**Background**

Cable shops shrink sleeves by hand with a hot air gun. Results vary, and an operator is tied to every cable. They want a benchtop hot air gun station that shrinks the sleeves by itself. Each cable gets two sleeves: one where three cores leave the sheath, one further along the sheath.

**Goals**

- Heat sleeves up to 50 mm long, without turning the cable. The sheath is up to 15 mm thick, the cores up to 2.5 mm.
- Sleeve centres are 250 mm apart, adjustable by 20 mm either way by hand, without tools.
- Air temperature settable up to at least 300 °C.
- From one sleeve to the other within 5 s.
- At least 60 mm open above the cable holders for loading.
- Hands-free start. Stop must cut heat and motion. Nothing may drop when power fails.

**Constraints**

- Bench space, including everything that moves: 900 mm wide, 450 mm deep, 800 mm high.
- Mass up to 30 kg.
- Supply 220 V single phase, 1150 W. Touchable metal is earthed.
- Operators press cables into the holders, or pull along them, with up to 50 N. The holders must not shift.
- Dry indoor workshop, one shift a day.
- 100 stations a year. Making cost, with bought units, up to 2,000 dollars.
- The maker is a small special-machine builder with an assembly room and a general machine shop. Its regional suppliers mould, cast, forge, extrude, print, cut and fold sheet, weld, grind, plate, paint and build electronics.

# The design

**One gun, moved over a cable that lies still**

Both sleeves lie on one straight line, so the gun needs only travel along the cable and a lift. Two fixed guns of 1 kW would need 2 kW together, and the supply gives 1150 W. Used in turn, one would always stand idle and still have to be paid for. Moving the cable under a fixed gun would fit the bench, but would drag the cable's loose ends up to 270 mm each cycle. So the gun moves.

A portal carries it. Two 12 mm uprights and a 600 x 80 x 10 mm beam hold the horizontal axis (X), whose carriage bears the vertical one (Z). The plates and carriages place the nozzle 162 mm in front of the beam, over the cable, so no third axis is needed.

**Mass decides the plate material**

The base is 600 x 370 x 10 mm. In aluminium it weighs 2.22 dm³ x 2.7 = 6.0 kg; in steel it would weigh 17.4 kg. The station is estimated at 23 kg, so a steel base alone would take it past 30 kg. Base, uprights, beam and carriages are 6061-T6.

**Air that reaches round the cable**

The head is a saddle, 40 mm wide, that drops over the cable. Its perforated lining is an arch of 23 mm radius with 161 holes of 3 mm. They add up to 1,140 mm², against 660 mm² in the gun's 29 mm outlet, so the lining doesn't throttle the blower.

The holders have pockets 70 and 80 mm long between their mica sheets, for the head to sweep in. With 4 mm of room at the left end, where X stops, and 2 mm kept at the others, the 33 mm band of jets covers 57 mm on the left and 69 mm on the right.

With 3 g/s of air, 1000 W gives a rise of 1000 / (3 x 1.005) = 330 K, so about 350 °C before losses. Normal work at 250 °C needs 700 W. The holders are phenolic laminate, milled dry: it insulates, and doesn't melt as thermoplastics do. But it lasts only to about 120 °C, and bare it may char in long runs even at 250 °C, so mica sheet 1 mm thick is cemented to the pockets' floors and walls.

**Holders that shift by hand**

Each holder stands on a ball carriage on one common size 15 rail. A lever turns a rod against the rail's flank. With 20 N on the 45 mm lever, the M6 thread gives about 0.9 / (0.2 x 0.006) = 750 N. Friction of 0.15 on two faces then holds 225 N, against the 50 N pull.

With the left holder at its inner position, the right one sets the pockets 223 to 282 mm apart. The left one can also move out by 22 mm, where a screw's head stops it while the head still finds its pocket.

**Two belt axes from one section**

Crossing at 200 mm/s would turn a screw of 10 mm lead at 1,200 rpm, where a stepper has lost much of its torque. A 25-tooth pulley of 3 mm pitch moves 75 mm a turn and needs 160 rpm. Belts win.

Both axes use one extruded section, 45 x 34 mm, with two hardened 6 mm shafts bonded into its lips. One die serves both lengths, 510 and 261 mm. Each carriage has four grooved rollers; two stand on a bar that a screw pushes outward to take up play.

- **X force.** About 5.2 kg moves. Reaching 200 mm/s in 0.1 s takes 10 N; another 10 N is allowed for rollers and cable chain. The motor's 1 N m running torque on a radius of 11.94 mm gives 83 N.
- **Z force.** About 1.5 kg hangs on the belt: 15 N, or 0.18 N m at the pulley. The same motor has ample reserve.
- **Rollers.** If all 51 N of the moving weight hung at the gun's axis, 138 mm in front of the X shafts, the moment would be 7 N m. Over shafts 30 mm apart that is 235 N, or about 117 N sideways on each roller. This must be confirmed with the roller's maker.
- **Beam.** 51 N at mid span of 588 mm bends its 80 mm height by less than 0.01 mm. Twist matters more: 51 N x 167 mm = 8.5 N m turns the 10 mm plate alone by about 0.002 rad, which moves the nozzle by 0.6 mm. The pockets leave 4 mm a side, and the arch 23 - 20.5 = 2.5 mm beside the outer core slots. Beside a sleeve that fills its slot's 7 mm mouth, the arch leaves only 23 - 22.5 = 0.5 mm, so shims behind the gun ring's foot must take out the 0.6 mm.

The cost aim settles the drives: open-loop NEMA 23 steppers without reducers or encoders. The force reserve makes lost steps unlikely, and each axis homes on an inductive switch.

**Keeping the gun up**

A belt axis falls without power. A 0.5 N m spring-applied brake on the lower Z pulley's shaft holds 2.8 times the weight's torque. The gun plate is pocketed to lighten that load.

**How the pieces are made**

At 100 a year, most pieces are milled from plate and bar, with square outlines and few set-ups. Some pieces earn other routes:

- The profile is extruded, because its grooves and slots run its whole length.
- The head is investment cast in 304: a 2 mm hood, a neck and a boss in one piece, with only neck and boss machined.
- The box is laser-cut 5052 sheet; its walls are folded.
- The ribbed pulley covers are printed in nylon, which needs no mould.

**Bought units and wiring**

The gun is bought complete, with heat dial, thermostat, thermal fuse and a 24 V blower on its own cores. The blower can therefore run on and cool the coil after the heater stops. Motors, brake, rail, bearings, supply, drivers, relays and screen are bought too.

The heater's 1000 W and the supply's output of 150 W make 1150 W. That is 5.2 A at 220 V, behind a 6.3 A fuse. The stop button breaks the feed to both relays and the brake, which cuts drives and heater and lets the brake close.

A 29-link chain of 35 mm radius carries the moving cables along X. That is five diameters of the 7 mm gun cord, so the cord must be a chain grade. From a socket on the X carriage, 340 mm of it hangs in one free loop that takes the Z stroke. Its least radius is estimated at 55 mm, still to be tested.

**Building and servicing it**

1. Feet, uprights and beam go on the base, then rail, slides and holders, whose pockets are lined with mica.
2. Each belt module is built aside. X goes on the beam, then Z on the X carriage with its adapter plate.
3. The gun is screwed into its ring, gets nose and head, and goes on the Z carriage.
4. The control box is built on the portal, then chain and cables are laid.
5. Earth and stop circuits are tested, and every output singly, before homing.

Shims behind the belt anchors set the belt's tension. The gun unplugs at its connector. The pedal lies on the base for transport and goes to the floor in use, so its lead must suit the bench's height.

**Check against the brief**

- Sleeves of 50 mm: met, 57 mm at the tighter pocket, with the left holder at its inner position. Moved out by 22 mm, it leaves almost no sweep.
- Cable sizes: both fit; core slots are 3 mm wide, and the sheath lies in V-grooves of 90 degrees, 18 mm deep, which centre it under the 46 mm arch. A flat channel 52 mm wide would reach 52 / 2 = 26 mm from the middle, and the arch only 23. The axis of a 15 mm sheath lies 7.5 x 1.414 = 10.6 mm above the groove's bottom, 4.4 mm below the arch's centre. Thinner sheaths lie lower; how they shrink there must be tested.
- Even shrinking: to be tested. No jets point up at the cable's underside.
- Spacing of 230 to 270 mm: met, 223 to 282 mm, by hand.
- 300 °C: 350 °C calculated, to be tested at the lining.
- Transfer in 5 s: two full lifts of 105 mm at 100 mm/s and 282 mm at 200 mm/s take 3.5 s plus ramps; to be tested.
- Open height: met, 75 mm from the holders' top to the raised head, against 60.
- Hands-free start, stop, and holding without power: provided; to be tested at commissioning.
- Bench space: height 690 mm and depth 400 mm over the levers, met. Width is 626 mm at rest. The cord's loop swings about 150 mm past the base's right edge, so about 765 mm in all, to be tested.
- Mass: estimated at 23 kg. Adding up plates, blocks and bought units gives nearer 26 kg. That leaves about 4 kg of the 30 for the guard, catch, latching stop and earth leads still to come; their mass has to be worked out, and the whole weighed.
- Supply: 220 V, met. The 1150 W leaves out the 24 V supply's own losses, which could take full load slightly over; to be measured. At commissioning the drivers' current is turned down, out of the force reserve, until the whole station draws at most 1150 W.
- Earthing: provided for box, portal, both profiles, adapter plate and heater tube. Paint and anodising would cut off end blocks, motor housings, motors and metal buttons, so toothed washers bite through under their screws and nuts, and the threads that carry the earth on are masked from the anodising. Missed for slides and Z carriage, which have no bond of their own: they must get earth leads, and fixings and loops that follow 22 and 59 mm of slide travel and the 105 mm lift have to be worked out. Each bond must be tested.
- 50 N on the holders: the pull is met. Pressed at its inner end, the right holder puts 50 x 0.207 = 10 N m on its carriage, to be confirmed with the rail's maker.
- One shift a day in a dry workshop: life isn't shown. The buyer must be asked for the cycles a day, and the life of belts, rollers and flexing cords worked out from them.
- Cost: not costed. Open-loop steppers, one section for both axes and a bought gun serve it, but making and bought units must be added up against the 2,000 dollars before release.

Some weak spots remain. The brake acts through the belt, so a broken belt drops the gun; a spring-applied catch must hold the raised Z carriage itself, and where it grips and what frees it have to be worked out. Lost steps go unnoticed until the next homing. Protection from the hot head is missed: it has no guard, and there is no mushroom-head emergency stop. Both must be added: a sliding guard that the pedal shuts, too gently to hurt a hand, and that keeps the heater off and the axes still while open (the bench depth leaves only 450 - 400 = 50 mm for one to swing), and a latching stop at the base's front edge. The guard's track and interlock, the stop's place and lead, and where the hot head parks during loading have to be worked out. Long runs may still char the laminate behind the mica, and in the pockets' rounded corners and the grooves, which stay bare, so the holders must be tested at 350 °C. As even normal air is far above the laminate's 120 °C, the bare places must first be lined too, or the holders made of a more heat-proof board.

**A hot head still within reach**

Catch, guard, latching stop, parking place, the earth leads of slides and Z carriage, and the holders' further lining or more heat-proof board aren't yet in the model that follows. Each of them holds up its release.

design.py (build123d, millimetres) builds the pieces and their assembly, and ends with product, the parts list, where each made piece names the folder of its shop programs. Its other words: bodies: what moves as one, the first standing still; joins: how the copies of a body hold; joints: a tree, each at 0 in the pose drawn; stops: copies that meet at the end of a range; loops: pins that close a linkage; couples: gears, screws, belts and cables; cables: drawn only; order: each copy with the way it comes from, and how far; show: about six seconds of the product at work; yearly: how many are made in a year; spec: the ratings, loads, sizes and flows of such a product; drives: what moves each axis; tools: tool points with their payload. Part 1 of 5:

FILE: design.py
"""Benchtop cartesian hot air gun station: two belt axes carry a hot air gun over two cable fixtures."""

import math
from bisect import bisect
from collections import defaultdict, namedtuple
from functools import cache
from itertools import accumulate

from build123d import *


UP, DOWN, RIGHT, LEFT, BACK, FRONT = (0, 0, 1), (0, 0, -1), (1, 0, 0), (-1, 0, 0), (0, 1, 0), (0, -1, 0)
SIDES = (-1, 1)
CUT = Mode.SUBTRACT

# ---------------------------------------------------------------- ISO metric fasteners
PITCH = {2.5: 0.45, 3: 0.5, 4: 0.7, 5: 0.8, 6: 1, 8: 1.25}
CLEARANCE = {2.5: 2.9, 3: 3.4, 4: 4.5, 5: 5.5, 6: 6.6}
CAP_HEAD = {2.5: 4.5, 3: 5.5, 4: 7, 5: 8.5, 6: 10}
COUNTERBORE = {3: 6, 4: 7.5, 5: 9.5}
HEX_KEY = {2.5: 2, 3: 2.5, 4: 3, 5: 4, 6: 5}
NUT = {3: (5.5, 2.4), 4: (7, 3.2), 8: (13, 6.8)}
CLINCH_HOLE, CLINCH_BODY = {3: 4.2, 4: 5.4}, {3: (6.3, 1.5), 4: (7.9, 2)}
DOWEL_D, DOWEL_L = 5, 12
DOWEL_SLIP = DOWEL_D + 0.05  # ISO 2338 m6 dowels are pressed into one piece and slide into the other
LEAD_IN = 0.3
LUG_T, LOCK_WASHER_T, STUD_FLANGE = 0.8, 0.5, 0.8
SAFETY_WASHER = {4: (7, 0.5), 5: (9, 0.6), 6: (10, 0.7)}  # diameter and thickness; their teeth cut through the anodising and carry the earth across a joint, whose threads are masked from it

Holes = namedtuple("Holes", "note at along d depth blind tap ream cbore seat csk", defaults=(False, False, False, 0, 0, 0))


def plain(note, d, at, along, depth, blind=False):
    return Holes(note, at, along, d, depth, blind)


def tapped(note, m, at, along, depth, blind=False):
    return Holes(note, at, along, m, depth, blind, tap=True)


def reamed(note, d, at, along, depth, blind=False):
    return Holes(note, at, along, d, depth, blind, ream=True, csk=d + 2 * LEAD_IN)


def cleared(note, m, at, along, depth, seat=0):
    """Clearance holes for cap screws, whose heads are sunk by seat."""
    return Holes(note, at, along, CLEARANCE[m], depth, cbore=COUNTERBORE[m] if seat else 0, seat=seat)


def sunk(note, m, at, along, depth):
    """Clearance holes for ISO 10642 heads."""
    return Holes(note, at, along, CLEARANCE[m], depth, csk=2.24 * m)


def core(h):
    """Diameter and depth of the drilled hole under a thread or a reamed seat."""
    if h.tap:
        return round(h.d - PITCH[h.d], 2), h.depth + 3 * PITCH[h.d] * h.blind
    return (round(h.d - 0.2, 1), h.depth + 0.6 * h.blind) if h.ream else (h.d, h.depth)


def grid(xs, ys, zs):
    return [(x, y, z) for x in xs for y in ys for z in zs]


def pair(half, middle=0):
    return middle - half, middle + half


def row(count, pitch, middle=0):
    return [middle + (k - (count - 1) / 2) * pitch for k in range(count)]


def polar(r, degrees):
    return r * math.cos(math.radians(degrees)), r * math.sin(math.radians(degrees))


# ---------------------------------------------------------------- base and portal
BASE_W, BASE_D, BASE_T, BASE_TOP, BASE_EDGE = 600, 370, 10, 80, 0.5
FOOT_X, FOOT_INSET, FOOT_D, FOOT_PAD_T = 252, 58, 48, 7
MARK_Y, MARK_PITCH, MARK_COUNT, MARK_D = 25, 20, 28, 5  # the scale that the fixtures are set by
BEAM_Y, BEAM_T, BEAM_H = 250, 10, 80
UPRIGHT_T, UPRIGHT_D, UPRIGHT_H = 12, 100, 400
UPRIGHT_X, UPRIGHT_Y = (BASE_W - UPRIGHT_T) / 2, BEAM_Y + BEAM_T + UPRIGHT_D / 2
UPRIGHT_SCREWS, UPRIGHT_DOWELS = 35, 15  # from the middle of its foot
PORTAL_TOP = BASE_TOP + UPRIGHT_H
BEAM_SCREW_DROPS = (10, 70)
X_DROP = 43  # the X module's middle below the top of the beam
CABLE_PORT, CABLE_PORT_D = (275.5, -13), 20
BUNDLE_D, TIE_W, TIE_T, TIE_HEAD, TIE_EYE, TIE_INSET = 17.4, 3.6, 1.2, (6.4, 8.8, 4.6), (4.4, 1.8), 6
TIE_EYE_DROP = BUNDLE_D / 2 + TIE_HEAD[2] + TIE_EYE[0]
PORTAL_EARTH = (25, 350)  # on the upright
SHELF_X, SHELF_W, SHELF_LEG, SHELF_T = 111, 70, 80, 8  # angle under the control box
SHELF_SCREWS, SHELF_DROP, SHELF_REACH = 25, 71, 50

# ---------------------------------------------------------------- fixture slides
WORK_Y = 88  # rail, channel and nozzle lie in this plane
RAIL_X, RAIL_L, RAIL_W, RAIL_H, RAIL_PITCH, RAIL_SCREWS = -10, 540, 15, 12.5, 60, 9  # low profile rail, size 15
RUNNER_L, RUNNER_W, RUNNER_H, RUNNER_SEAL, RUNNER_SCREWS, RUNNER_X = 40, 34, 24, 8.5, 13, 12
STOP_L, STOP_W, STOP_H, STOP_NOTCH, STOP_NOTCH_DEPTH = 20, 30, 18, 12, 5
STOP_XS = pair((RAIL_L + STOP_L) / 2, RAIL_X)
SLIDE_L, SLIDE_T = 100, 10
SLIDE_X = {"left": -93, "right": 160}
LOCK_X, LOCK_L, LOCK_W, LOCK_GAP, LOCK_SLOT, LOCK_SLOT_TOP, LOCK_SCREWS = -40, 24, 40, 2, RAIL_W + 0.1, RAIL_H + 1, 14
LOCK_FRONT, LOCK_JOURNAL = 30, 12  # the journal takes the bending off the rod's thread
LEFT_REACH, SLIDE_STOP_BACK = 22, 13  # a screw's head stops the left slide while the head still has 4 mm in its pocket
SLIDE_STOP = (SLIDE_X["left"] + LOCK_X - LOCK_L / 2 - LEFT_REACH - CAP_HEAD[5] / 2, WORK_Y + SLIDE_STOP_BACK, 0)
ROD_D, ROD_Z, ROD_THREAD, ROD_IN_LEVER, ROD_CHAMFER = 6, 8, 12, 9, 0.8
ROD_L = WORK_Y - RAIL_W / 2 + ROD_IN_LEVER
LEVER_L, LEVER_TURN = 45, {"left": 10, "right": -115}
FIXTURE_W, FIXTURE_H, FIXTURE_JOINT_X = 90, 55, -35
FIXTURE_SCREWS = grid((-20, 40), pair(36), (0,))
CHANNEL_DEPTH, POCKET_R = 18, 5.5
POCKET_DEPTH = 42
CHANNEL = [(0, FIXTURE_H - CHANNEL_DEPTH), (CHANNEL_DEPTH, FIXTURE_H), (-CHANNEL_DEPTH, FIXTURE_H)]  # a V of 90 degrees centres the sheath under the arch
MICA_T, MICA_PLAY = 1, 0.2  # sheets that line the pockets
MICA_ROOM = (FIXTURE_H - POCKET_DEPTH + MICA_T, FIXTURE_H)  # the upright sheets stand on the floor's
Fixture = namedtuple("Fixture", "x0 x1 pocket channels")  # pocket: from x, to x, width; channels: from x, to x
LEFT_FIXTURE = Fixture(-142, FIXTURE_JOINT_X - SLIDE_X["left"], (-108, -36, 80), [(-45, 70)])
RIGHT_FIXTURE = Fixture(FIXTURE_JOINT_X - SLIDE_X["right"], 60, (-143, -61, 80), [(-207, -134), (-70, 72)])
CORE_SLOTS, CORE_SLOT_W, CORE_SLOT_DEPTH, CORE_MOUTH_W, CORE_MOUTH_L, CORE_MOUTH_R = row(3, 19), 3, 8, 7, 7, 3

# ---------------------------------------------------------------- belt modules: x along, y across, z out of the mounting face
PROFILE_L = {"X": 510, "Z": 261}
PROFILE_W, PROFILE_H, LIP_R = 45, 34, 3.5
TRACK_W = 27
TRACK_FLOOR = 9
GUIDE_D, GUIDE_Y, GUIDE_Z, GUIDE_PILOT = 6, 15, 24, 3  # the shafts' ends locate the end blocks
GUIDE_SEAT = GUIDE_D + 0.2  # the shafts slide in, and are bonded
SIDE_SLOT_Z, SIDE_SLOT, BACK_SLOT = 15, (3.5, 1.5, 6, 5), (6, 2, 10.6, 6.6)  # mouth, lip, pocket, depth
PORT_Y, PORT_Z = 16.5, 5.5
X_NUTS, Z_NUTS = row(5, 110), (-85, 35, 85)
BELT_PITCH, BELT_W, BELT_BACK, BELT_LAND, BELT_TOOTH = 3, 15, 0.86, 0.38, 1.15  # HTD 3M
PULLEY_TEETH, PULLEY_FLANGE, PULLEY_FACE, PULLEY_W = 25, 28, 17, 22
PULLEY_R = PULLEY_TEETH * BELT_PITCH / (2 * math.pi)
DEGREES_PER_MM = 360 / (PULLEY_TEETH * BELT_PITCH)
MOTOR_S, MOTOR_L, MOTOR_SCREWS, MOTOR_PILOT, MOTOR_SHAFT_L, MOTOR_FLANGE = 57, 82, 23.57, 38.1, 21, 5  # NEMA 23
MOTOR_CAP, MOTOR_SOCKET, MOTOR_BOSS_D, MOTOR_BOSS_H = 9, 76, 22, 1.5
BLOCK_L, BLOCK_H, BLOCK_FOOT, BLOCK_GAP, BLOCK_R = 55, 46, 13, 23, 3
AXLE_X, AXLE_Z, AXLE_D, AXLE_FLAT = MOTOR_S / 2, 25, 8, 3.5
BELT_WINDOW_W, BELT_WINDOW_H, BELT_WINDOWS = 20, 6, pair(11.5, AXLE_Z)
BEARING_D, BEARING_W, BEARING_FLANGE, BEARING_LIP = 19, 6, 22, 1.5  # F698
BEARING_SEAT = BEARING_D + 0.02  # H7, masked from the anodising: the outer rings stand still, and keep their clearance
RECESS_D, RECESS_DEPTH, SEAT_CHAMFER = 22.5, 5.5, 0.5
BEARING_FACE = PROFILE_W / 2 - RECESS_DEPTH + BEARING_LIP
CLIP_GROOVE_D, CLIP_GROOVE_W, CLIP_T = 7.6, 0.9, 0.8  # DIN 471 for 8 mm
AXLE_END, AXLE_DRIVE_END, AXLE_CHAMFER, AXLE_FLATS = 21, 49, 0.5, [(-5, 5), (24, 49)]
COVER_T, COVER_RIBS, COVER_RIB_PITCH, COVER_SCREW_X = 2, 7, 3.4, 9
BUMPER_D, BUMPER_L, BUMPER_STEM, BUMPER_Y, BUMPER_Z = 8, 8, 4, 17.5, 41.5
HOUSING_L, HOUSING_FOOT, HOUSING_HEAD, HOUSING_WAIST, HOUSING_WINDOW, HOUSING_R = 53, 6, 7, 35, 30, 5.5
SPIGOT_D, SPIGOT_H, COUPLING_WAY, HOUSING_PILOT = RECESS_D - 0.05, 1.5, 28, MOTOR_PILOT + 0.1
HOUSING_PILOT_DEPTH = 3
FLANGE_SCREWS = grid(pair(21.5), pair(11), (0,))
COUPLING_D, COUPLING_L, COUPLING_HUB, COUPLING_AT, COUPLING_SCREW = 25, 30, 10, 52, 10
CARRIAGE_L, CARRIAGE_W, CARRIAGE_LOW, CARRIAGE_TOP = 100, 44, 35, 47
KEEL_W, KEEL_LOW, GROOVE_W, GROOVE_FLOOR = 26, 29, 17, 35.2
CARRIAGE_SCREWS, CARRIAGE_DOWELS = grid(pair(35.5), pair(16), (0,)), grid(pair(20), (-16,), (0,))
ROLLER_D, ROLLER_W, ROLLER_REACH = 17, 8, 10.5  # SG15, from its axis to the guide's
ROLLER_Y, FIXED_ROLLERS, SET_ROLLERS = GUIDE_Y - ROLLER_REACH, pair(40), pair(20)
# The two set rollers stand on a bar, which a screw pushes toward their shaft and two screws clamp
BAR_L, BAR_PLAY, BAR_TRAVEL, BAR_FOOT, BAR_EAR, BAR_TOP = 62, 0.1, 0.5, (-2, 12.5), (GROOVE_W / 2, 21), 42
BAR_SCREWS, BAR_COUNTERBORE, BAR_SCREW_SEAT = grid(pair(26), ((GROOVE_W + CARRIAGE_W) / 4,), (0,)), 9, 2.4
PUSH_Z, PUSH_L, ACCESS_D = 40, 35, 5
ANCHOR_L, ANCHOR_H, ANCHOR_GAP, JAW_SCREWS = 16, 9, 2, 10  # thinner shims in the gap tighten the belt
ANCHOR_X, ANCHOR_LOW = (CARRIAGE_L + ANCHOR_L) / 2 + ANCHOR_GAP, round(AXLE_Z + PULLEY_R + BELT_BACK, 2)
JAW_H, JAW_GROOVES, JAW_GROOVE_W, JAW_GROOVE_DEPTH = 6, row(5, BELT_PITCH), 2, 1.2
JAW_TOP = ANCHOR_LOW - BELT_BACK - BELT_LAND
BRAKE_D, BRAKE_L, BRAKE_PLATE_L, BRAKE_PLATE_T = 46, 25, 56, 5
BRAKE_BORE, BRAKE_HUB_D, BRAKE_HUB_L, KEY_S, KEY_L, KEY_DEPTH = 6, 10.5, 8, 2, 8, 1.2  # key DIN 6885 A
BRAKE_STUB_D, KEY_Z = BRAKE_BORE - 0.02, PROFILE_W / 2 + BRAKE_PLATE_T + BRAKE_HUB_L / 2
BRAKE_SCREWS = [(*polar(20, a), 0) for a in (0, 120, 240)]
SENSOR_S, SENSOR_L, SENSOR_TIP, SENSOR_HEEL, SENSOR_SCREWS = 18, 34, 8, 6, 5.5
SENSOR_AT = {"X": (-244, -1), "Z": (113, 1)}  # along the profile, and on which side; X homes at the left, away from the buttons
LEAD_PLUG_D, LEAD_PLUG_L, BRAKE_SOCKET = 10, 28, (BRAKE_D / 2 + 1, 13)  # M8 plugs on the switches and the brake
FLAG_L, FLAG_W, FLAG_T, FLAG_X, FLAG_SCREWS = 36, 16, 1.5, 52, (-12, -2)
FLAG_Y = (PROFILE_W + SENSOR_S) / 2
FLAG_AT = {axis: Pos(math.copysign(FLAG_X, x), side * FLAG_Y) * Rot(0, 0, 180 * (x < 0)) for axis, (x, side) in SENSOR_AT.items()}

# ---------------------------------------------------------------- the stack from the beam to the gun
GUN_X, Z_PROFILE_LOW, Z_CARRIAGE_AT = -176, 274, 352
X_TRAVEL, Z_TRAVEL = 350, 105
X_HEIGHT, Z_HEIGHT = PORTAL_TOP - X_DROP, Z_PROFILE_LOW + PROFILE_L["Z"] / 2
CARRIAGE_AT = {"X": GUN_X, "Z": Z_CARRIAGE_AT - Z_HEIGHT}
PLATE_L, PLATE_T, ADAPTER_W, GUN_PLATE_W = 112, 10, 206, 96
PLATE_WINDOW, PLATE_POCKET, PLATE_POCKET_DEPTH, PLATE_R = (42, 10), ((-42, 34), (23, 45)), 7.5, 5.5  # they lighten the load on the Z brake
STACK = CARRIAGE_TOP + PLATE_T
STRIP_L, STRIP_W, STRIP_T, STRIP_Y, STRIP_SCREWS = 68, 12, 6, 63.5, 26
STRIP_X = (PROFILE_W + STRIP_W) / 2
CARRIAGE_EARTH = (45, 34)
RING_TOP, RING_T, RING_R, RING_FOOT_W, RING_FOOT_T, RING_FOOT_H = 321, 6, 34, 92, 8, 25
RING_BACK, RING_FOOT_SCREWS, RING_FOOT_DROP, RING_FILLET = BEAM_Y - 2 * STACK - WORK_Y, 38, 18, 6.5

# ---------------------------------------------------------------- cable chain
LINK, LINK_W, LINK_H, LINK_ROOM, LINK_BAR, LINK_TURN, CHAIN_R = 20, 28, 15, 22, 1.5, 30, 35
LINK_STOP = round(math.degrees(2 * math.asin(LINK / 2 / CHAIN_R)), 1)
HALF_LINK_TURN = LINK_TURN + 0.5  # the bend lies a little tighter when it has rolled on by half a link
LOWER_LINKS, STILL_LINKS = 24, 15
CHAIN_START = (234, BEAM_Y - SIDE_SLOT_Z, X_HEIGHT + (PROFILE_W + LINK_H) / 2)
CHAIN_END_L, CHAIN_END_SCREWS = 22, (10, 17)
CHAIN_TURNS = [0] * LOWER_LINKS + [LINK_TURN] * (180 // LINK_TURN - 1)  # the moving end finishes the bend, so that chain and bracket never reach the stop button
CHAIN_HEADINGS = [180 - a for a in accumulate(CHAIN_TURNS)]
CHAIN_PINS = list(accumulate((Vector(polar(LINK, a)[0], 0, polar(LINK, a)[1]) for a in CHAIN_HEADINGS), initial=Vector(CHAIN_START)))
TOW_W, TOW_T, TOW_REACH, TOW_LEG, TOW_SCREWS, TOW_DROP, TOW_CLEAR = 38, 3, 46, 34, (-1, 12), 24, 4  # bracket that tows the chain
TOW_PIN = TOW_W / 2 + TOW_CLEAR
TOW_X, TOW_Y = CHAIN_PINS[-1].X + TOW_PIN - GUN_X, round(CHAIN_PINS[-1].Z - LINK_H / 2 - X_HEIGHT, 2)
TOW_TIE = (TOW_PIN - CHAIN_END_L - 3.5, CARRIAGE_TOP - SIDE_SLOT_Z)
CONNECTOR_D, CONNECTOR_L, CONNECTOR_JOINT, CONNECTOR_GRIP = 20, 96, 40, 21  # the gun's M12 connector, behind the Z motor
P_CLIP_AT, P_CLIP_W, P_CLIP_T, P_CLIP_SCREW, P_CLIP_END = (22, 95), 12, 1.4, 18, 24  # placed by its screw in the adapter plate
P_CLIP_TILT = 20  # the plug points up into the cord's loop
LOOP_R, LOOP_LEAN = 65, 40  # the loop leans back from the grip, and is wide there too, where every Z stroke bends it

# ---------------------------------------------------------------- gun, a bought unit: heights from the top of its ring
SHELL_WALL, SHELL_PLAY = 2.5, 0.5
# station, the two edges across, half the thickness, fullness
BARREL = [(0, -32, 32, 32, 2), (14, -34, 33, 33, 2.1), (37, -39, 37, 36, 2.2), (64, -40, 41, 38, 2.3), (89, -41, 41, 38, 2.3),
          (109, -40, 38, 37, 2.4), (127, -39, 35, 35, 2.4), (143, -36, 30, 31, 2.5), (150, -27, 24, 27, 2.5), (155, -20, 18, 23, 2.5)]
GRIP = [(20, 48, 124, 32, 2.4), (34, 58, 115, 25, 2.5), (47, 62, 110, 21, 2.6), (68, 68, 116, 19, 2.6), (90, 74, 122, 18, 2.6),
        (118, 83, 126, 18, 2.6), (130, 85, 128, 18, 2.7), (143, 77, 130, 19, 3), (163, 77, 131, 20, 3)]
BARREL_TOP, GRIP_END, GRIP_BLEND = BARREL[-1][0], GRIP[-1][0], 14
VENTS = [[(-18, 127), (-16, 133), (6, 142), (13, 139)], [(-19, 111), (-17, 118), (13, 128), (20, 125)]]
# outline and depth of each step of the hollow in the barrel's cheek
SCOOPS = [([(-22, 14), (-25, 50), (-23, 75), (-6, 88), (13, 77), (19, 50), (22, 14)], 0.7), ([(-19, 17), (-21, 46), (-18, 68), (-5, 77), (9, 67), (15, 46), (19, 17)], 1.5)]
CREASE_W, CREASE_DEPTH = 1.6, 1
CREASES = {"barrel": [[(-33, 101), (-21, 107)], [(13, 143), (19, 137), (32, 111)]],
           "grip": [[(48, 90), (83, 102), (120, 113), (131, 109), (145, 98)], [(47, 76), (85, 87), (126, 98), (134, 94)], [(115, 122), (128, 114.5)], [(123, 123.5), (137, 114)], [(145, 82), (161, 82)]]}
DIAL_AT, DIAL_D, DIAL_NECK = (23, 140), 28, 14
CAP_X, CAP_SIZE, CAP_NECK = -6, (26, 38), 14
NECK_D, NECK_L, NOSE_SCREW_Z = 46, 22, -16
RING_SCREWS = [polar(26.5, a) for a in (45, 135, 225, 315)]
SHELL_SCREWS, SHELL_SCREW_SEAT, SHELL_SCREW_D = [(-27, 18), (27, 18), (-28, 134), (26, 116), (58, 99), (151, 88)], 4, 2.9
NOSE_L, NOSE_TOP_R, NOSE_MID_R, NOSE_TIP_R, NOSE_WALL = 58, 32, 29.5, 25, 2
NOSE_DRAFT, NOSE_RIB, NOSE_RIB_PITCH, NOSE_PAD = 0.01, 1.2, 8, (8, 14)  # draft 1 in 100
TUBE_D, TUBE_WALL, TUBE_LOW, TUBE_TOP, TUBE_PEG_Z, TUBE_PEG_D = 35, 1, -80, 32, 26, 4
BUSH_D, BUSH_LOW, BUSH_HEAD_D, BUSH_HEAD_LOW, BUSH_TOP, BUSH_THROAT, BUSH_SOCKET, BUSH_SOCKET_LOW = 39, -6, 43, 20, 38, 29.5, 33, 34
BUSH_SLOT, GUN_STUD_L = 8, 8  # the earth stud stands in the slot
COLLAR_D, COLLAR_FLATS, COLLAR_TOP, COLLAR_STEP, COLLAR_LOW, OUTLET_D, OUTLET_BORE, COLLAR_CHAMFER = 39, 36.5, -58, -84, -114, 32, 29, 0.4
COLLAR_TAPER = 3
GRILLE_D, GRILLE_T, GRILLE_PITCH, GRILLE_HOLE = 34.6, 0.8, 5.5, 4.3
GRILLE_HOLES = [(x, y) for x in row(5, GRILLE_PITCH) for y in row(5, GRILLE_PITCH) if math.hypot(x, y) < 13]
HEATER_D, COIL_R, COIL_D, COIL_PITCH, COIL_TURNS = 31.4, 12, 4, 6, 8
DUCT_R, DUCT_KNEE, DUCT_TOP, FAN_MOTOR_Z, FAN_DECK, FAN_MOTOR_D, FAN_SHAFT_D = 31.5, 58, 104, 86, 2.4, 27.7, 2.3
IMPELLER_D, IMPELLER_Z, IMPELLER_H, IMPELLER_BLADES, IMPELLER_BORE = 52, 91.5, 11.5, 11, 2.25
FAN_SHAFT_L, FAN_FLAT, FAN_FLAT_L = 22, 0.85, 8
LEAD_WINDOW_Z, BLOWER_WINDOW = 46, 12
TRIGGER_AT, TRIGGER_TILT = (70, 68.5), 15
CORD_Z, SLEEVE_L, HANGER_X = 114, 34, 150
CLAMP_X, CLAMP_SIZE, CLAMP_BORE, CLAMP_SCREWS = 150, (7, 21, 6), 6, 7  # it squeezes the 7 mm cord by 14%
HEAD_W, HEAD_D, HEAD_WALL, HEAD_LOW, HEAD_SHOULDER, HEAD_CROWN, HEAD_TOP = 40, 70, 2, -181, -131, -114, -92
HEAD_NECK_D, HEAD_BORE, HEAD_SCREW_Z, HEAD_BOSS, HEAD_SLIT, HEAD_SLIT_L = 36, OUTLET_D + 0.1, -109.5, 22, 1.5, 13
DIMPLE_DEPTH, CONE_SCREW_L, CONE_TIP = 1.2, 12, 0.2  # the cone of the head's screw seats in the outlet, and sets its height and angle
ARCH_R, ARCH_Z, LINER_T, LINER_BEND, LINER_HOLE, LINER_PITCH = 23, -155, 0.8, 1, 3, 5
LINER_COLUMNS, LINER_ANGLES, LINER_DROPS = row(7, LINER_PITCH), row(15, 12), (2.5, 7.5, 12.5, 17.5)

# ---------------------------------------------------------------- control box: x right, y up, z out of its front, from the front's middle
BOX_W, BOX_H, PANEL_T = 256, 210, 3
BOX_D, BOX_SETBACK, WALL_T, WALL_R, WALL_FLANGE = 110, 4, 2, 2, 15
BOX_X, BOX_Y, BOX_Z = (BASE_W - BOX_W) / 2, BEAM_Y + BOX_SETBACK + BOX_D / 2, PORTAL_TOP + BOX_H / 2
WALL_D, LID_L, LID_FLANGE_L, RELIEF = BOX_D - 2 * PANEL_T, BOX_W - 2 * WALL_T - 0.4, BOX_W - 2 * WALL_FLANGE - 1, 2
WALL_SCREWS, WALL_INSET = row(3, 88), 7.5
PANEL_SCREWS = grid(WALL_SCREWS, pair(BOX_H / 2 - WALL_INSET), (0,)) + grid(pair(BOX_W / 2 - WALL_INSET), WALL_SCREWS, (0,))
SCREEN_Y, SCREEN_W, SCREEN_H, SCREEN_CUTOUT, SCREEN_WINDOW, SCREEN_SCREWS = 36, 89, 82, 68.5, (57, 43), grid(pair(39.5), pair(28), (0,))
BUTTON_XS, BUTTON_Y, BUTTON_HOLE, BUTTON_WASHER = row(3, 51), -52, 22.2, (27, 0.8)
SUPPLY_AT, SUPPLY_SCREWS = (-56, 8), grid(pair(38.5), pair(58.5), (0,))
DRIVER_AT, DRIVER_SCREWS = {"X": (95, 39), "Z": (60, 39)}, grid((0,), pair(44), (0,))
SSR_AT, SSR_SCREWS = (18, 57), grid((0,), pair(23.8), (0,))
RELAY_AT, RELAY_SCREWS = (18, 5), grid(pair(19), (0,), (0,))
EARTH_AT, PANEL_EARTH_AT, WALL_EARTH_AT = (-98, -81), (-100, -75), (-22, -24)  # earth studs on the back panel, the front panel and the left wall
LID_EARTH_AT, RIGHT_EARTH_AT = (80, -28), (-55, -18)  # on floor and roof, and on the right wall
EARTH_TURNS = {"gun": -20, "carriage": -55, "portal": -140, "panel": 180, "wall": 140, "floor": 100}
FLOOR_TURNS = {"star": 180, "wall": 15, "roof": -20}
BOARD, BOARD_T, BOARD_AT, BOARD_SCREWS, STANDOFF_L = (110, 70), 1.6, (55, -52), grid(pair(50), pair(30), (0,)), 10
# x, y, JST series and poles. Only leads with the same pin-out share a kind of plug; an empty last pole keys those of buttons and pedal
BOARD_PLUGS = {"supply": (-48, 0, "NV", 2), "screen": (-36, 29, "PH", 4), "fan": (-23, 29, "PH", 2), "relay": (-13, 29, "XH", 2), "heater": (-3, 29, "XH", 2),
               "Z driver": (11, 29, "XH", 4), "X driver": (36, 29, "XH", 4), "blower": (-48, -14, "VH", 2), "brake": (-38, -29, "XH", 2),
               "Z home": (-24, -29, "XH", 3), "buttons": (-6, -29, "XH", 5), "pedal": (20, -29, "PH", 3), "X home": (36, -29, "XH", 3)}
PLUG_PITCH = {"PH": 2, "XH": 2.5, "VH": 3.96, "NV": 5}
FAN_Y, FAN_S, FAN_T, FAN_BORE, FAN_SCREWS, GUARD_S, GUARD_T = 47, 80, 15, 76, grid(pair(35.75), pair(35.75), (0,)), 92, 8
INLET_Y, INLET_FORWARD, INLET_CUTOUT, INLET_SCREWS = -40, 12, (47.5, 27.5), 20  # IEC 60320 C14 with switch and fuse
LOUVRE_XS, LOUVRE_SIZE = row(12, 9, 25), (60, 4)
GLAND_XS, GLAND_HOLE = {"chain": 15, "fixed": 60}, 25.2  # M25
# diameter of each cable and its place in its gland
BUNDLES = {"chain": {"gun": (7, -5.2, 0), "Z motor": (6, 2.2, 0), "Z home": (3, 5.2, 4.3), "brake": (3, 5.2, -4.3), "earth": (2.5, 7.4, 0)},
           "fixed": {"X motor": (6, 4.5, 0), "X home": (4, -2, 5), "pedal": (4, -4.5, -1), "earth": (2.5, 2.5, 6)}}
FLOOR_SCREWS = grid((UPRIGHT_X - 1,), pair(25, UPRIGHT_Y), (PORTAL_TOP,)) + grid(pair(SHELF_SCREWS, SHELF_X), (BEAM_Y + BEAM_T + SHELF_REACH,), (PORTAL_TOP,))


# ---------------------------------------------------------------- holes, in each piece's own coordinates
def moved(points, x=0, y=0, z=0):
    return [(p[0] + x, p[1] + y, p[2] + z) for p in points]


BASE_HOLES = {
    "feet": tapped("feet", 8, grid(pair(FOOT_X), (FOOT_INSET, BASE_D - FOOT_INSET), (0,)), DOWN, BASE_T),
    "rail": tapped("rail screws", 4, grid(row(RAIL_SCREWS, RAIL_PITCH, RAIL_X), (WORK_Y,), (0,)), DOWN, BASE_T),
    "stops": tapped("rail stops", 5, grid(STOP_XS, (WORK_Y,), (0,)), DOWN, BASE_T),
    "reach": tapped("slide stop", 5, [SLIDE_STOP], DOWN, BASE_T),
    "uprights": cleared("upright screws", 6, grid(pair(UPRIGHT_X), pair(UPRIGHT_SCREWS, UPRIGHT_Y), (0,)), DOWN, BASE_T),
    "dowels": reamed("upright dowels", DOWEL_D, grid(pair(UPRIGHT_X), pair(UPRIGHT_DOWELS, UPRIGHT_Y), (0,)), DOWN, DOWEL_L / 2, True)}
MARKS = grid(row(MARK_COUNT, MARK_PITCH, RAIL_X), (MARK_Y,), (0,))
UPRIGHT_HOLES = [
    tapped("base screws", 6, grid((0,), pair(UPRIGHT_SCREWS), (0,)), UP, 18, True),
    reamed("dowels", DOWEL_SLIP, grid((0,), pair(UPRIGHT_DOWELS), (0,)), UP, DOWEL_L / 2 + 0.5, True),
    tapped("beam screws", 5, grid((0,), (-UPRIGHT_D / 2,), [UPRIGHT_H - d for d in BEAM_SCREW_DROPS]), BACK, 14, True),
    tapped("box screws", 4, moved(FLOOR_SCREWS[:2], -UPRIGHT_X, -UPRIGHT_Y, -BASE_TOP), DOWN, 10, True),
    tapped("cable tie", 4, [(-UPRIGHT_T / 2, TIE_INSET - UPRIGHT_D / 2, UPRIGHT_H + CABLE_PORT[1] - TIE_EYE_DROP)], RIGHT, 8, True),
    cleared("earth stud", 4, [(UPRIGHT_T / 2, *PORTAL_EARTH)], LEFT, UPRIGHT_T)]
BEAM_HOLES = {
    "uprights": cleared("upright screws", 5, grid(pair(UPRIGHT_X), [-d for d in BEAM_SCREW_DROPS], (0,)), DOWN, BEAM_T, 5 + SAFETY_WASHER[5][1]),
    "shelf": cleared("shelf screws", 5, grid(pair(SHELF_SCREWS, SHELF_X), (-SHELF_DROP,), (0,)), DOWN, BEAM_T, 5.5),
    "port": plain("cable port", CABLE_PORT_D, [(*CABLE_PORT, 0)], DOWN, BEAM_T),
    "profile": cleared("module screws", 5, grid(X_NUTS, (-X_DROP,), (-BEAM_T,)), UP, BEAM_T, 6 + SAFETY_WASHER[5][1]),
    "covers": plain("ways to the cover screws", 7.5, grid(pair(PROFILE_L["X"] / 2 + COVER_SCREW_X), (-X_DROP,), (0,)), DOWN, BEAM_T)}
SHELF_HOLES = [
    tapped("beam screws", 5, grid(pair(SHELF_SCREWS), (SHELF_DROP,), (0,)), UP, SHELF_T),
    tapped("box screws", 4, grid(pair(SHELF_SCREWS), (0,), (SHELF_REACH,)), BACK, SHELF_T)]
RAIL_HOLES = cleared("rail screws", 4, grid(row(RAIL_SCREWS, RAIL_PITCH), (0,), (RAIL_H,)), DOWN, RAIL_H, 5.3)
RUNNER_HOLES = tapped("plate screws", 4, grid(pair(RUNNER_SCREWS), pair(RUNNER_SCREWS), (RUNNER_H,)), DOWN, 6, True)
STOP_HOLE = cleared("screw", 5, [(0, 0, STOP_H - STOP_NOTCH_DEPTH)], DOWN, STOP_H - STOP_NOTCH_DEPTH)
SLIDE_HOLES = {
    "runner": cleared("runner screws", 4, moved(RUNNER_HOLES.at, RUNNER_X, 0, SLIDE_T - RUNNER_H), DOWN, SLIDE_T, 4.5),
    "lock": cleared("lock block screws", 4, grid((LOCK_X,), pair(LOCK_SCREWS), (SLIDE_T,)), DOWN, SLIDE_T, 4.5),
    "fixture": tapped("fixture screws", 5, moved(FIXTURE_SCREWS, z=SLIDE_T), DOWN, SLIDE_T)}
LOCK_HOLES = {
    "plate": tapped("plate screws", 4, grid((0,), pair(LOCK_SCREWS), (RUNNER_H,)), DOWN, 8, True),
    "journal": plain("journal", ROD_D + 0.1, [(0, -LOCK_FRONT, ROD_Z)], BACK, LOCK_JOURNAL, True),
    "rod": tapped("lock rod", ROD_D, [(0, LOCK_JOURNAL - LOCK_FRONT, ROD_Z)], BACK, LOCK_FRONT - LOCK_JOURNAL - LOCK_SLOT / 2)}
FIXTURE_HOLES = cleared("fixing screws", 5, moved(FIXTURE_SCREWS, z=FIXTURE_H), DOWN, FIXTURE_H, 13)
PROFILE_HOLES = {axis: [tapped("end block screws", 4, grid((s * length / 2,), pair(PORT_Y), (PORT_Z,)), (-s, 0, 0), 12, True) for s in SIDES] for axis, length in PROFILE_L.items()}
BLOCK_HOLES = {
    "profile": cleared("profile screws", 4, grid((BLOCK_L,), pair(PORT_Y), (PORT_Z,)), LEFT, BLOCK_L, 25),
    "guides": Holes("guide pilots", grid((0,), pair(GUIDE_Y), (GUIDE_Z,)), RIGHT, GUIDE_SEAT, GUIDE_PILOT + 0.2, True, csk=GUIDE_SEAT + 2 * LEAD_IN),
    "bumpers": plain("bumper stems", BUMPER_STEM, grid((0,), pair(BUMPER_Y), (BUMPER_Z,)), RIGHT, 5, True),
    "cover": tapped("cover screw", 3, [(COVER_SCREW_X, 0, COVER_T)], UP, BELT_WINDOWS[0] - BELT_WINDOW_H / 2 - COVER_T),
    **{s: tapped("flange screws", 4, [(AXLE_X + x, s * PROFILE_W / 2, AXLE_Z + z) for x, z, _ in FLANGE_SCREWS], (0, -s, 0), 14) for s in SIDES}}
COVER_HOLE = sunk("screw", 3, [(COVER_SCREW_X, 0, 0)], UP, COVER_T)
MOTOR_HOLES = plain("flange screws", 5.1, grid(pair(MOTOR_SCREWS), pair(MOTOR_SCREWS), (MOTOR_FLANGE,)), DOWN, MOTOR_FLANGE)
HOUSING_HOLES = {
    "block": cleared("block screws", 4, moved(FLANGE_SCREWS, z=HOUSING_FOOT), DOWN, HOUSING_FOOT),
    "shaft": plain("shaft passage", 14, [(0, 0, -SPIGOT_H)], UP, HOUSING_FOOT + SPIGOT_H),
    "access": plain("driver access", 7.5, moved(FLANGE_SCREWS, z=HOUSING_L), DOWN, HOUSING_HEAD),
    "motor": tapped("motor screws", 5, moved(MOTOR_HOLES.at, z=HOUSING_L - MOTOR_FLANGE), DOWN, HOUSING_HEAD)}
CARRIAGE_HOLES = {
    "plate": tapped("plate screws", 5, moved(CARRIAGE_SCREWS, z=CARRIAGE_TOP), DOWN, CARRIAGE_TOP - CARRIAGE_LOW),
    "dowels": reamed("dowels", DOWEL_D, moved(CARRIAGE_DOWELS, z=CARRIAGE_TOP), DOWN, DOWEL_L / 2, True),
    "rollers": tapped("fixed rollers", 5, grid(FIXED_ROLLERS, (-ROLLER_Y,), (GROOVE_FLOOR,)), DOWN, GROOVE_FLOOR - KEEL_LOW),
    "bar": Holes("roller bar screws", moved(BAR_SCREWS, z=CARRIAGE_TOP), DOWN, 4 + 2 * BAR_TRAVEL, CARRIAGE_TOP - BAR_TOP, cbore=BAR_COUNTERBORE, seat=BAR_SCREW_SEAT),
    "push": tapped("push screw", 4, [(0, -CARRIAGE_W / 2, PUSH_Z)], BACK, (CARRIAGE_W - GROOVE_W) / 2),
    **{s: tapped("tension screws", 3, grid((s * CARRIAGE_L / 2,), pair(BUMPER_Y), (ANCHOR_LOW + ANCHOR_H / 2,)), (-s, 0, 0), 8.5, True) for s in SIDES}}
BAR_HOLES = [
    tapped("clamp screws", 4, moved(BAR_SCREWS, z=BAR_TOP), DOWN, BAR_TOP - CARRIAGE_LOW),
    tapped("set rollers", 5, grid(SET_ROLLERS, (ROLLER_Y,), (CARRIAGE_LOW,)), DOWN, CARRIAGE_LOW - KEEL_LOW)]
ANCHOR_HOLES = {
    "jaw": cleared("jaw screws", 3, grid((0,), pair(JAW_SCREWS), (ANCHOR_H,)), DOWN, ANCHOR_H, 4),
    "tension": cleared("tension screws", 3, grid((ANCHOR_L / 2,), pair(BUMPER_Y), (ANCHOR_H / 2,)), LEFT, ANCHOR_L, 3.3)}
JAW_HOLES = tapped("clamp screws", 3, grid((0,), pair(JAW_SCREWS), (0,)), DOWN, JAW_H)
BRAKE_PLATE_HOLES = {
    "block": sunk("block screws", 4, moved(FLANGE_SCREWS, z=BRAKE_PLATE_T), DOWN, BRAKE_PLATE_T),
    "brake": tapped("brake screws", 3, moved(BRAKE_SCREWS, z=BRAKE_PLATE_T), DOWN, BRAKE_PLATE_T),
    "shaft": plain("shaft passage", 14, [(0, 0, BRAKE_PLATE_T)], DOWN, BRAKE_PLATE_T)}
BRAKE_HOLES = plain("screws", 3.2, moved(BRAKE_SCREWS, z=BRAKE_L), DOWN, BRAKE_L)
SENSOR_HOLES = plain("screws", 3.2, grid(pair(SENSOR_SCREWS), (SENSOR_S,), (0,)), FRONT, SENSOR_S)
FLAG_HOLES = cleared("screws", 3, grid(FLAG_SCREWS, (0,), (0,)), UP, FLAG_T)
PLATE_HOLES = {
    "carriage": cleared("carriage screws", 5, moved(CARRIAGE_SCREWS, z=PLATE_T), DOWN, PLATE_T, 5.5),
    "dowels": reamed("dowels", DOWEL_SLIP, CARRIAGE_DOWELS, UP, DOWEL_L / 2 + 0.5, True),
    "key": plain("ways to the roller bar screws", ACCESS_D, moved(BAR_SCREWS, z=PLATE_T), DOWN, PLATE_T)}
FLAG_TAPS = {axis: tapped("flag screws", 3, [tuple((at * Pos(*p)).position) for p in FLAG_HOLES.at], UP, 6, True) for axis, at in FLAG_AT.items()}
STRIP_HOLES = cleared("screws", 4, grid((0,), pair(STRIP_SCREWS), (STRIP_T,)), DOWN, STRIP_T)
ADAPTER_HOLES = {
    **PLATE_HOLES, "flag": FLAG_TAPS["X"],
    "profile": cleared("module screws", 5, grid((0,), Z_NUTS, (0,)), UP, PLATE_T, 6 + SAFETY_WASHER[5][1]),
    "clip": tapped("connector clip screw", 5, [(*P_CLIP_AT, 0)], UP, PLATE_T),
    "strip": tapped("square strip screws", 4, moved(STRIP_HOLES.at, STRIP_X, STRIP_Y, PLATE_T - STRIP_T), DOWN, PLATE_T),
    "tow": tapped("chain bracket screws", 4, [(TOW_X + x, TOW_Y - TOW_DROP, 0) for x in TOW_SCREWS], UP, PLATE_T),
    "earth": cleared("earth screw", 4, [(*CARRIAGE_EARTH, PLATE_T)], DOWN, PLATE_T)}
GUN_PLATE_HOLES = {
    **PLATE_HOLES, "flag": FLAG_TAPS["Z"],
    "ring": tapped("gun ring screws", 5, grid((RING_TOP - RING_FOOT_DROP - Z_CARRIAGE_AT,), pair(RING_FOOT_SCREWS), (PLATE_T,)), DOWN, PLATE_T)}
RING_HOLES = {
    "foot": cleared("plate screws", 5, grid(pair(RING_FOOT_SCREWS), (RING_BACK - RING_FOOT_T,), (-RING_FOOT_DROP,)), BACK, RING_FOOT_T),
    "nose": plain("way to the nose screw", 7, [(0, RING_BACK - RING_FOOT_T, NOSE_SCREW_Z)], BACK, RING_FOOT_T),
    "shell": cleared("shell screws", 3, [(x, y, -RING_T) for x, y in RING_SCREWS], UP, RING_T)}
TOW_HOLES = {
    "plate": cleared("plate screws", 4, [(-x, TOW_T, TOW_DROP) for x in TOW_SCREWS], FRONT, TOW_T),
    "chain": tapped("chain screws", 3, [(TOW_PIN - x, TOW_TIE[1], 0) for x in CHAIN_END_SCREWS], UP, TOW_T),
    "tie": plain("cable tie", 4.5, grid(TOW_TIE[:1], pair((BUNDLE_D + TIE_T) / 2, TOW_TIE[1]), (0,)), UP, TOW_T)}
CHAIN_END_HOLES = cleared("screws", 3, grid(CHAIN_END_SCREWS, (0,), (LINK_BAR - LINK_H / 2,)), DOWN, LINK_BAR)
SHELL_INSERTS = {s: [tapped("ring screws", 3, [(x, 0, y) for x, y in RING_SCREWS if s * y > 0], BACK, 8)] for s in SIDES}
SHELL_INSERTS[-1].append(tapped("nose screw", 3, [(0, NOSE_SCREW_Z, -NECK_D / 2)], UP, 4))
PEG_HOLES = plain("pegs", TUBE_PEG_D, [(0, -BUSH_HEAD_D / 2, TUBE_PEG_Z)], BACK, BUSH_HEAD_D)
NOSE_HOLE = cleared("screw", 3, [(0, NOSE_TOP_R + NOSE_DRAFT * (NOSE_SCREW_Z + RING_T), NOSE_SCREW_Z)], FRONT, 2 * NOSE_WALL)
CLAMP_HOLES = plain("screws", 3.4, grid((0,), pair(CLAMP_SCREWS), CLAMP_SIZE[2:]), DOWN, CLAMP_SIZE[2])
HEAD_HOLE = tapped("set screw", 4, [(0, HEAD_BOSS, HEAD_SCREW_Z)], FRONT, HEAD_BOSS - OUTLET_D / 2 + 1)
FAN_MOTOR_HOLES = cleared("motor screws", 2.5, grid(pair(8), (0,), (FAN_MOTOR_Z + FAN_DECK,)), DOWN, FAN_DECK)
FRONT_HOLES = {
    "walls": sunk("wall screws", 3, moved(PANEL_SCREWS, z=PANEL_T), DOWN, PANEL_T),
    "screen": cleared("screen screws", 3, moved(SCREEN_SCREWS, y=SCREEN_Y), UP, PANEL_T),
    "buttons": plain("buttons", BUTTON_HOLE, grid(BUTTON_XS, (BUTTON_Y,), (PANEL_T,)), DOWN, PANEL_T)}
BACK_HOLES = {
    "walls": cleared("wall screws", 3, PANEL_SCREWS, UP, PANEL_T),
    "supply": cleared("supply screws", 3, moved(SUPPLY_SCREWS, *SUPPLY_AT), UP, PANEL_T),
    "board": plain("standoffs", CLINCH_HOLE[3], moved(BOARD_SCREWS, *BOARD_AT), UP, PANEL_T),
    4: plain("nuts for drivers and heater relay", CLINCH_HOLE[4], [p for at in DRIVER_AT.values() for p in moved(DRIVER_SCREWS, *at)] + moved(SSR_SCREWS, *SSR_AT), UP, PANEL_T),
    3: plain("nuts for the power relay", CLINCH_HOLE[3], moved(RELAY_SCREWS, *RELAY_AT), UP, PANEL_T)}
WALL_HOLES = [plain("clinch nuts", CLINCH_HOLE[3], grid(WALL_SCREWS, (s * WALL_D / 2,), (WALL_INSET,)), (0, -s, 0), WALL_T) for s in SIDES]
LEFT_WALL_HOLES = {
    "air": plain("fan opening", FAN_BORE, [(FAN_Y, 0, 0)], UP, WALL_T),
    "fan": cleared("fan screws", 4, moved(FAN_SCREWS, FAN_Y), UP, WALL_T),
    "inlet": cleared("inlet screws", 3, grid((INLET_Y,), pair(INLET_SCREWS, INLET_FORWARD), (0,)), UP, WALL_T)}

FLOOR_HOLES = {
    "portal": cleared("portal screws", 4, moved(FLOOR_SCREWS, -BOX_X, -BOX_Y, WALL_T - PORTAL_TOP), DOWN, WALL_T),
    "glands": plain("glands", GLAND_HOLE, grid(GLAND_XS.values(), (0,), (0,)), UP, WALL_T)}


# ---------------------------------------------------------------- features, for use inside a BuildPart
def block(xs, ys, zs, mode=Mode.ADD, on=Plane.XY):
    with Locations(on.location * Pos(sum(xs) / 2, sum(ys) / 2, sum(zs) / 2)):
        Box(abs(xs[1] - xs[0]), abs(ys[1] - ys[0]), abs(zs[1] - zs[0]), mode=mode)


def rod(d, zs, at=((0, 0),), mode=Mode.ADD, on=Plane.XY):
    with Locations(*[on.location * Pos(p[0], p[1], sum(zs) / 2) for p in at]):
        Cylinder(d / 2, abs(zs[1] - zs[0]), mode=mode)


def raised(sketch, zs, mode=Mode.ADD, on=Plane.XY):
    extrude(on.offset(min(zs)).location * sketch, amount=abs(zs[1] - zs[0]), dir=on.z_dir, mode=mode)


def outline(corners):
    """A sketch through corners (x, y), or (x, y, radius) where one is rounded."""
    area = sum(a[0] * b[1] - b[0] * a[1] for a, b in zip(corners, [*corners[1:], corners[0]]))
    with BuildSketch() as shape:
        Polygon(*[c[:2] for c in corners][:: 1 if area > 0 else -1], align=None)
        for c in corners:
            if len(c) > 2 and c[2]:
                fillet(shape.vertices().sort_by_distance((c[0], c[1], 0))[0], c[2])
    return shape.sketch


def rectangle(xs, ys, r=0):
    return [(xs[0], ys[0], r), (xs[1], ys[0], r), (xs[1], ys[1], r), (xs[0], ys[1], r)]


def mirrored(half):
    """The corners of an outline that is symmetric about x = 0."""
    return half + [(-c[0], *c[1:]) for c in reversed(half)]


def hexagon(flats):
    return outline([polar(flats / math.sqrt(3), a) for a in range(0, 360, 60)])


def turned(profile, mode=Mode.ADD, on=Plane.XY):
    """Revolves corners (radius, z)."""
    revolve(on.location * (Plane.XZ * outline(profile)), Axis(on.origin, on.z_dir), mode=mode)


def mouths(h, depth=0):
    """A place at each hole, z pointing out of it."""
    return [Plane(Vector(p) + Vector(h.along) * depth, z_dir=-Vector(h.along)).location for p in h.at]


def drill(*holes):
    for h in holes:
        d, depth = core(h)
        profile = [(h.cbore / 2, 0), (h.cbore / 2, -h.seat), (h.d / 2, -h.seat)] if h.cbore else [(h.csk / 2, 0), (h.d / 2, (h.d - h.csk) / 2)] if h.csk else [(h.d / 2, 0)]
        profile += [(h.d / 2, -h.depth)] + ([(d / 2, -h.depth), (d / 2, -depth)] if depth > h.depth else [])
        with BuildPart() as tool:
            turned([(0, 0), *profile, (0, -depth - h.blind * d / 2 * math.tan(math.radians(20)))])
        with Locations(*mouths(h)):
            add(tool.part, mode=CUT)


def bore(d, depth, on):
    """A seat with its lead-in, sunk from a plane."""
    turned([(0, 0), (d / 2 + SEAT_CHAMFER, 0), (d / 2, -SEAT_CHAMFER), (d / 2, -depth), (0, -depth)], CUT, on)


# ---------------------------------------------------------------- base, portal and slides
@cache
def make_base():
    with BuildPart() as base:
        block(pair(BASE_W / 2), (0, BASE_D), (-BASE_T, 0))
        chamfer(base.edges().group_by(Axis.Z)[-1], BASE_EDGE)
        drill(*BASE_HOLES.values())
        with Locations(*MARKS):
            Cone(0, MARK_D / 2, MARK_D / 2, align=(Align.CENTER, Align.CENTER, Align.MAX), mode=CUT)
    return base.part


@cache
def make_upright():
    with BuildPart() as upright:
        block(pair(UPRIGHT_T / 2), pair(UPRIGHT_D / 2), (0, UPRIGHT_H))
        drill(*UPRIGHT_HOLES)
    return upright.part


@cache
def make_beam():
    with BuildPart() as beam:
        block(pair(BASE_W / 2), (-BEAM_H, 0), (-BEAM_T, 0))
        drill(*BEAM_HOLES.values())
    return beam.part


@cache
def make_shelf_angle():
    with BuildPart() as angle:
        block(pair(SHELF_W / 2), (0, SHELF_LEG), (0, SHELF_T))
        block(pair(SHELF_W / 2), (0, SHELF_T), (0, SHELF_LEG))
        drill(*SHELF_HOLES)
    return angle.part


@cache
def make_rail_stop():
    with BuildPart() as stop:
        block(pair(STOP_L / 2), pair(STOP_W / 2), (0, STOP_H))
        block(pair(STOP_L), pair(STOP_NOTCH / 2), (STOP_H - STOP_NOTCH_DEPTH, STOP_H), CUT)
        drill(STOP_HOLE)
    return stop.part


@cache
def make_slide_plate():
    with BuildPart() as plate:
        block(pair(SLIDE_L / 2), pair(FIXTURE_W / 2), (0, SLIDE_T))
        drill(*SLIDE_HOLES.values())
    return plate.part


@cache
def make_lock_block():
    with BuildPart() as lock:
        block(pair(LOCK_L / 2), (-LOCK_FRONT, LOCK_W / 2), (LOCK_GAP, RUNNER_H))
        block(pair(LOCK_L), pair(LOCK_SLOT / 2), (0, LOCK_SLOT_TOP), CUT)
        drill(*LOCK_HOLES.values())
    return lock.part


@cache
def make_lock_rod():
    with BuildPart() as lock_rod:
        rod(ROD_D, (0, ROD_L))
        chamfer(lock_rod.edges().filter_by(GeomType.CIRCLE), ROD_CHAMFER)
    return lock_rod.part


def fixture_features(f):
    block((f.x0, f.x1), pair(FIXTURE_W / 2), (0, FIXTURE_H))
    raised(outline(rectangle(f.pocket[:2], pair(f.pocket[2] / 2), POCKET_R)), (FIXTURE_H - POCKET_DEPTH, FIXTURE_H), CUT)
    for xs in f.channels:
        raised(outline(CHANNEL), xs, CUT, Plane.YZ)
    drill(FIXTURE_HOLES)


@cache
def make_left_fixture():
    wall, slot = LEFT_FIXTURE.pocket[0], (FIXTURE_H - CORE_SLOT_DEPTH, FIXTURE_H)
    with BuildPart() as fixture:
        fixture_features(LEFT_FIXTURE)
        for y in CORE_SLOTS:  # one slot for each core of the cable, with a wider mouth for its sleeve
            block((LEFT_FIXTURE.x0, wall), pair(CORE_SLOT_W / 2, y), slot, CUT)
            raised(outline(rectangle(pair(CORE_MOUTH_L, wall), pair(CORE_MOUTH_W / 2, y), CORE_MOUTH_R)), slot, CUT)
    return fixture.part


@cache
def make_right_fixture():
    with BuildPart() as fixture:
        fixture_features(RIGHT_FIXTURE)
    return fixture.part


@cache
def mica_floor(pocket):
    x0, x1, width = pocket
    with BuildPart() as sheet:
        raised(outline(rectangle((x0 + MICA_PLAY, x1 - MICA_PLAY), pair(width / 2 - MICA_PLAY), POCKET_R)), (FIXTURE_H - POCKET_DEPTH, MICA_ROOM[0]))
    return sheet.part


@cache
def mica_side(pocket):
    x0, x1, width = pocket
    with BuildPart() as sheet:
        block((x0 + POCKET_R, x1 - POCKET_R), (width / 2 - MICA_T, width / 2), MICA_ROOM)
    return sheet.part


def mica_end():
    block((0, MICA_T), pair(LEFT_FIXTURE.pocket[2] / 2 - POCKET_R), MICA_ROOM)


@cache
def make_channel_mica():
    with BuildPart() as sheet:
        mica_end()
        raised(outline(CHANNEL), (0, MICA_T), CUT, Plane.YZ)
    return sheet.part


@cache
def make_core_mica():
    with BuildPart() as sheet:
        mica_end()
        for y in CORE_SLOTS:
            block((0, MICA_T), pair(CORE_MOUTH_W / 2, y), (FIXTURE_H - CORE_SLOT_DEPTH, FIXTURE_H), CUT)
    return sheet.part


# ---------------------------------------------------------------- belt modules
def profile_section():
    """An open track with a groove for each guide shaft, a T-slot in the back and one in each side."""
    edge, track = PROFILE_W / 2, TRACK_W / 2
    mouth, lip, pocket, depth = BACK_SLOT
    half = [(pocket / 2, depth), (pocket / 2, lip), (mouth / 2, lip), (mouth / 2, 0), (edge, 0, 1)]
    mouth, lip, pocket, depth = SIDE_SLOT
    slot = [(edge, mouth / 2), (edge - lip, mouth / 2), (edge - lip, pocket / 2), (edge - depth, pocket / 2)]
    half += [(y, SIDE_SLOT_Z - z) for y, z in slot] + [(y, SIDE_SLOT_Z + z) for y, z in reversed(slot)]
    half += [(edge, GUIDE_Z), (edge - 0.8, GUIDE_Z + 1), (edge, GUIDE_Z + 2), (edge, PROFILE_H, LIP_R), (track, PROFILE_H, LIP_R), (track, TRACK_FLOOR, 1)]
    with BuildSketch() as section:
        add(outline(mirrored(half)))
        with Locations(*[(y, GUIDE_Z) for y in pair(GUIDE_Y)]):
            Circle(GUIDE_SEAT / 2, mode=CUT)
    return section.sketch


def profile(axis):
    with BuildPart() as bar:
        raised(profile_section(), pair(PROFILE_L[axis] / 2), on=Plane.YZ)
        drill(*PROFILE_HOLES[axis])
    return bar.part


@cache
def make_x_profile():
    return profile("X")


@cache
def make_z_profile():
    return profile("Z")


BLOCK_OUTLINE = [(0, 0), (BLOCK_L, 0), (BLOCK_L, BLOCK_H, BLOCK_R), (0, BLOCK_H)]


@cache
def make_end_block():
    with BuildPart() as end:
        raised(outline(BLOCK_OUTLINE), pair(PROFILE_W / 2), on=Plane.XZ)
        block((BLOCK_FOOT, BLOCK_L), pair(BLOCK_GAP / 2), (0, BLOCK_H), CUT)
        block((0, BLOCK_FOOT), pair(BLOCK_GAP / 2), (0, COVER_T), CUT)
        with BuildSketch(Plane.YZ):
            with Locations(*[(0, z) for z in BELT_WINDOWS]):
                SlotOverall(BELT_WINDOW_W, BELT_WINDOW_H)
        extrude(amount=BLOCK_FOOT, mode=CUT)
        rod(BEARING_SEAT, pair(PROFILE_W / 2), [(AXLE_X, AXLE_Z)], CUT, Plane.XZ)
        for s in SIDES:
            cheek = Plane((AXLE_X, s * PROFILE_W / 2, AXLE_Z), z_dir=(0, s, 0))
            bore(RECESS_D, RECESS_DEPTH, cheek)
            bore(BEARING_SEAT, 1, cheek.offset(-RECESS_DEPTH))
        drill(*BLOCK_HOLES.values())
    return end.part


@cache
def make_pulley_cover():
    t, width, start = COVER_T, pair(BLOCK_GAP / 2 - 0.2), BLOCK_FOOT + 0.3
    wrap = [(1, 0), (BLOCK_L, 0), (BLOCK_L, BLOCK_H, BLOCK_R), (start, BLOCK_H), (start, BLOCK_H - t), (BLOCK_L - t, BLOCK_H - t, 1), (BLOCK_L - t, t, 1), (1, t)]
    rib = [(BLOCK_L - 1, 4), (BLOCK_L + 3, 4, 2), (BLOCK_L + 3, BLOCK_H + 1, 6), (start + 5, BLOCK_H + 1), (start + 5, BLOCK_H - 1), (BLOCK_L - 1, BLOCK_H - 1, 2)]
    with BuildPart() as cover:
        raised(outline(wrap), width, on=Plane.XZ)
        for y in row(COVER_RIBS, COVER_RIB_PITCH):
            raised(outline(rib), pair(1, y), on=Plane.XZ)
        drill(COVER_HOLE)
    return cover.part


@cache
def make_motor_housing():
    between = (HOUSING_FOOT, HOUSING_L - HOUSING_HEAD)
    with BuildPart() as housing:
        block(pair(MOTOR_S / 2), pair(BLOCK_H / 2), (0, HOUSING_FOOT))
        block(pair(HOUSING_WAIST / 2), pair(BLOCK_H / 2), between)
        block(pair(MOTOR_S / 2), pair(MOTOR_S / 2), (between[1], HOUSING_L))
        turned([(0, 0), (SPIGOT_D / 2, 0), (SPIGOT_D / 2, LEAD_IN - SPIGOT_H), (SPIGOT_D / 2 - LEAD_IN, -SPIGOT_H), (0, -SPIGOT_H)])
        raised(outline(rectangle(pair(HOUSING_WINDOW / 2), between, HOUSING_R)), pair(MOTOR_S / 2), CUT, Plane.YZ)
        bore(HOUSING_PILOT, HOUSING_PILOT_DEPTH, Plane.XY.offset(HOUSING_L))  # NEMA 23 pilot
        rod(COUPLING_WAY, (between[1] - HOUSING_R, HOUSING_L), mode=CUT)
        drill(*HOUSING_HOLES.values())
    return housing.part


def axle(end, flats):
    with BuildPart() as shaft:
        rod(AXLE_D, (-AXLE_END, end))
        chamfer(shaft.edges().filter_by(GeomType.CIRCLE), AXLE_CHAMFER)
        for s in SIDES:
            turned(rectangle((CLIP_GROOVE_D / 2, AXLE_D), (s * BEARING_FACE, s * (BEARING_FACE + CLIP_GROOVE_W))), CUT)
        for flat in flats:
            block((AXLE_FLAT, AXLE_D), pair(AXLE_D), flat, CUT)
    return shaft.part


@cache
def make_drive_shaft():
    return axle(AXLE_DRIVE_END, AXLE_FLATS)


@cache
def make_idler_shaft():
    return axle(AXLE_END, AXLE_FLATS[:1])


BRAKE_END, KEY_FLOOR = KEY_Z + KEY_L / 2 + 2, BRAKE_BORE / 2 - KEY_DEPTH
BRAKE_STUB = [(BRAKE_STUB_D / 2 - AXLE_CHAMFER, BRAKE_END), (BRAKE_STUB_D / 2, BRAKE_END - AXLE_CHAMFER), (BRAKE_STUB_D / 2, AXLE_END)]
KEY_SEAT = Pos(KEY_FLOOR, 0, KEY_Z) * Rot(0, 90, 0)


@cache
def make_key():
    with BuildPart() as key:
        with BuildSketch():
            SlotOverall(KEY_L, KEY_S)
        extrude(amount=KEY_S)
    return key.part
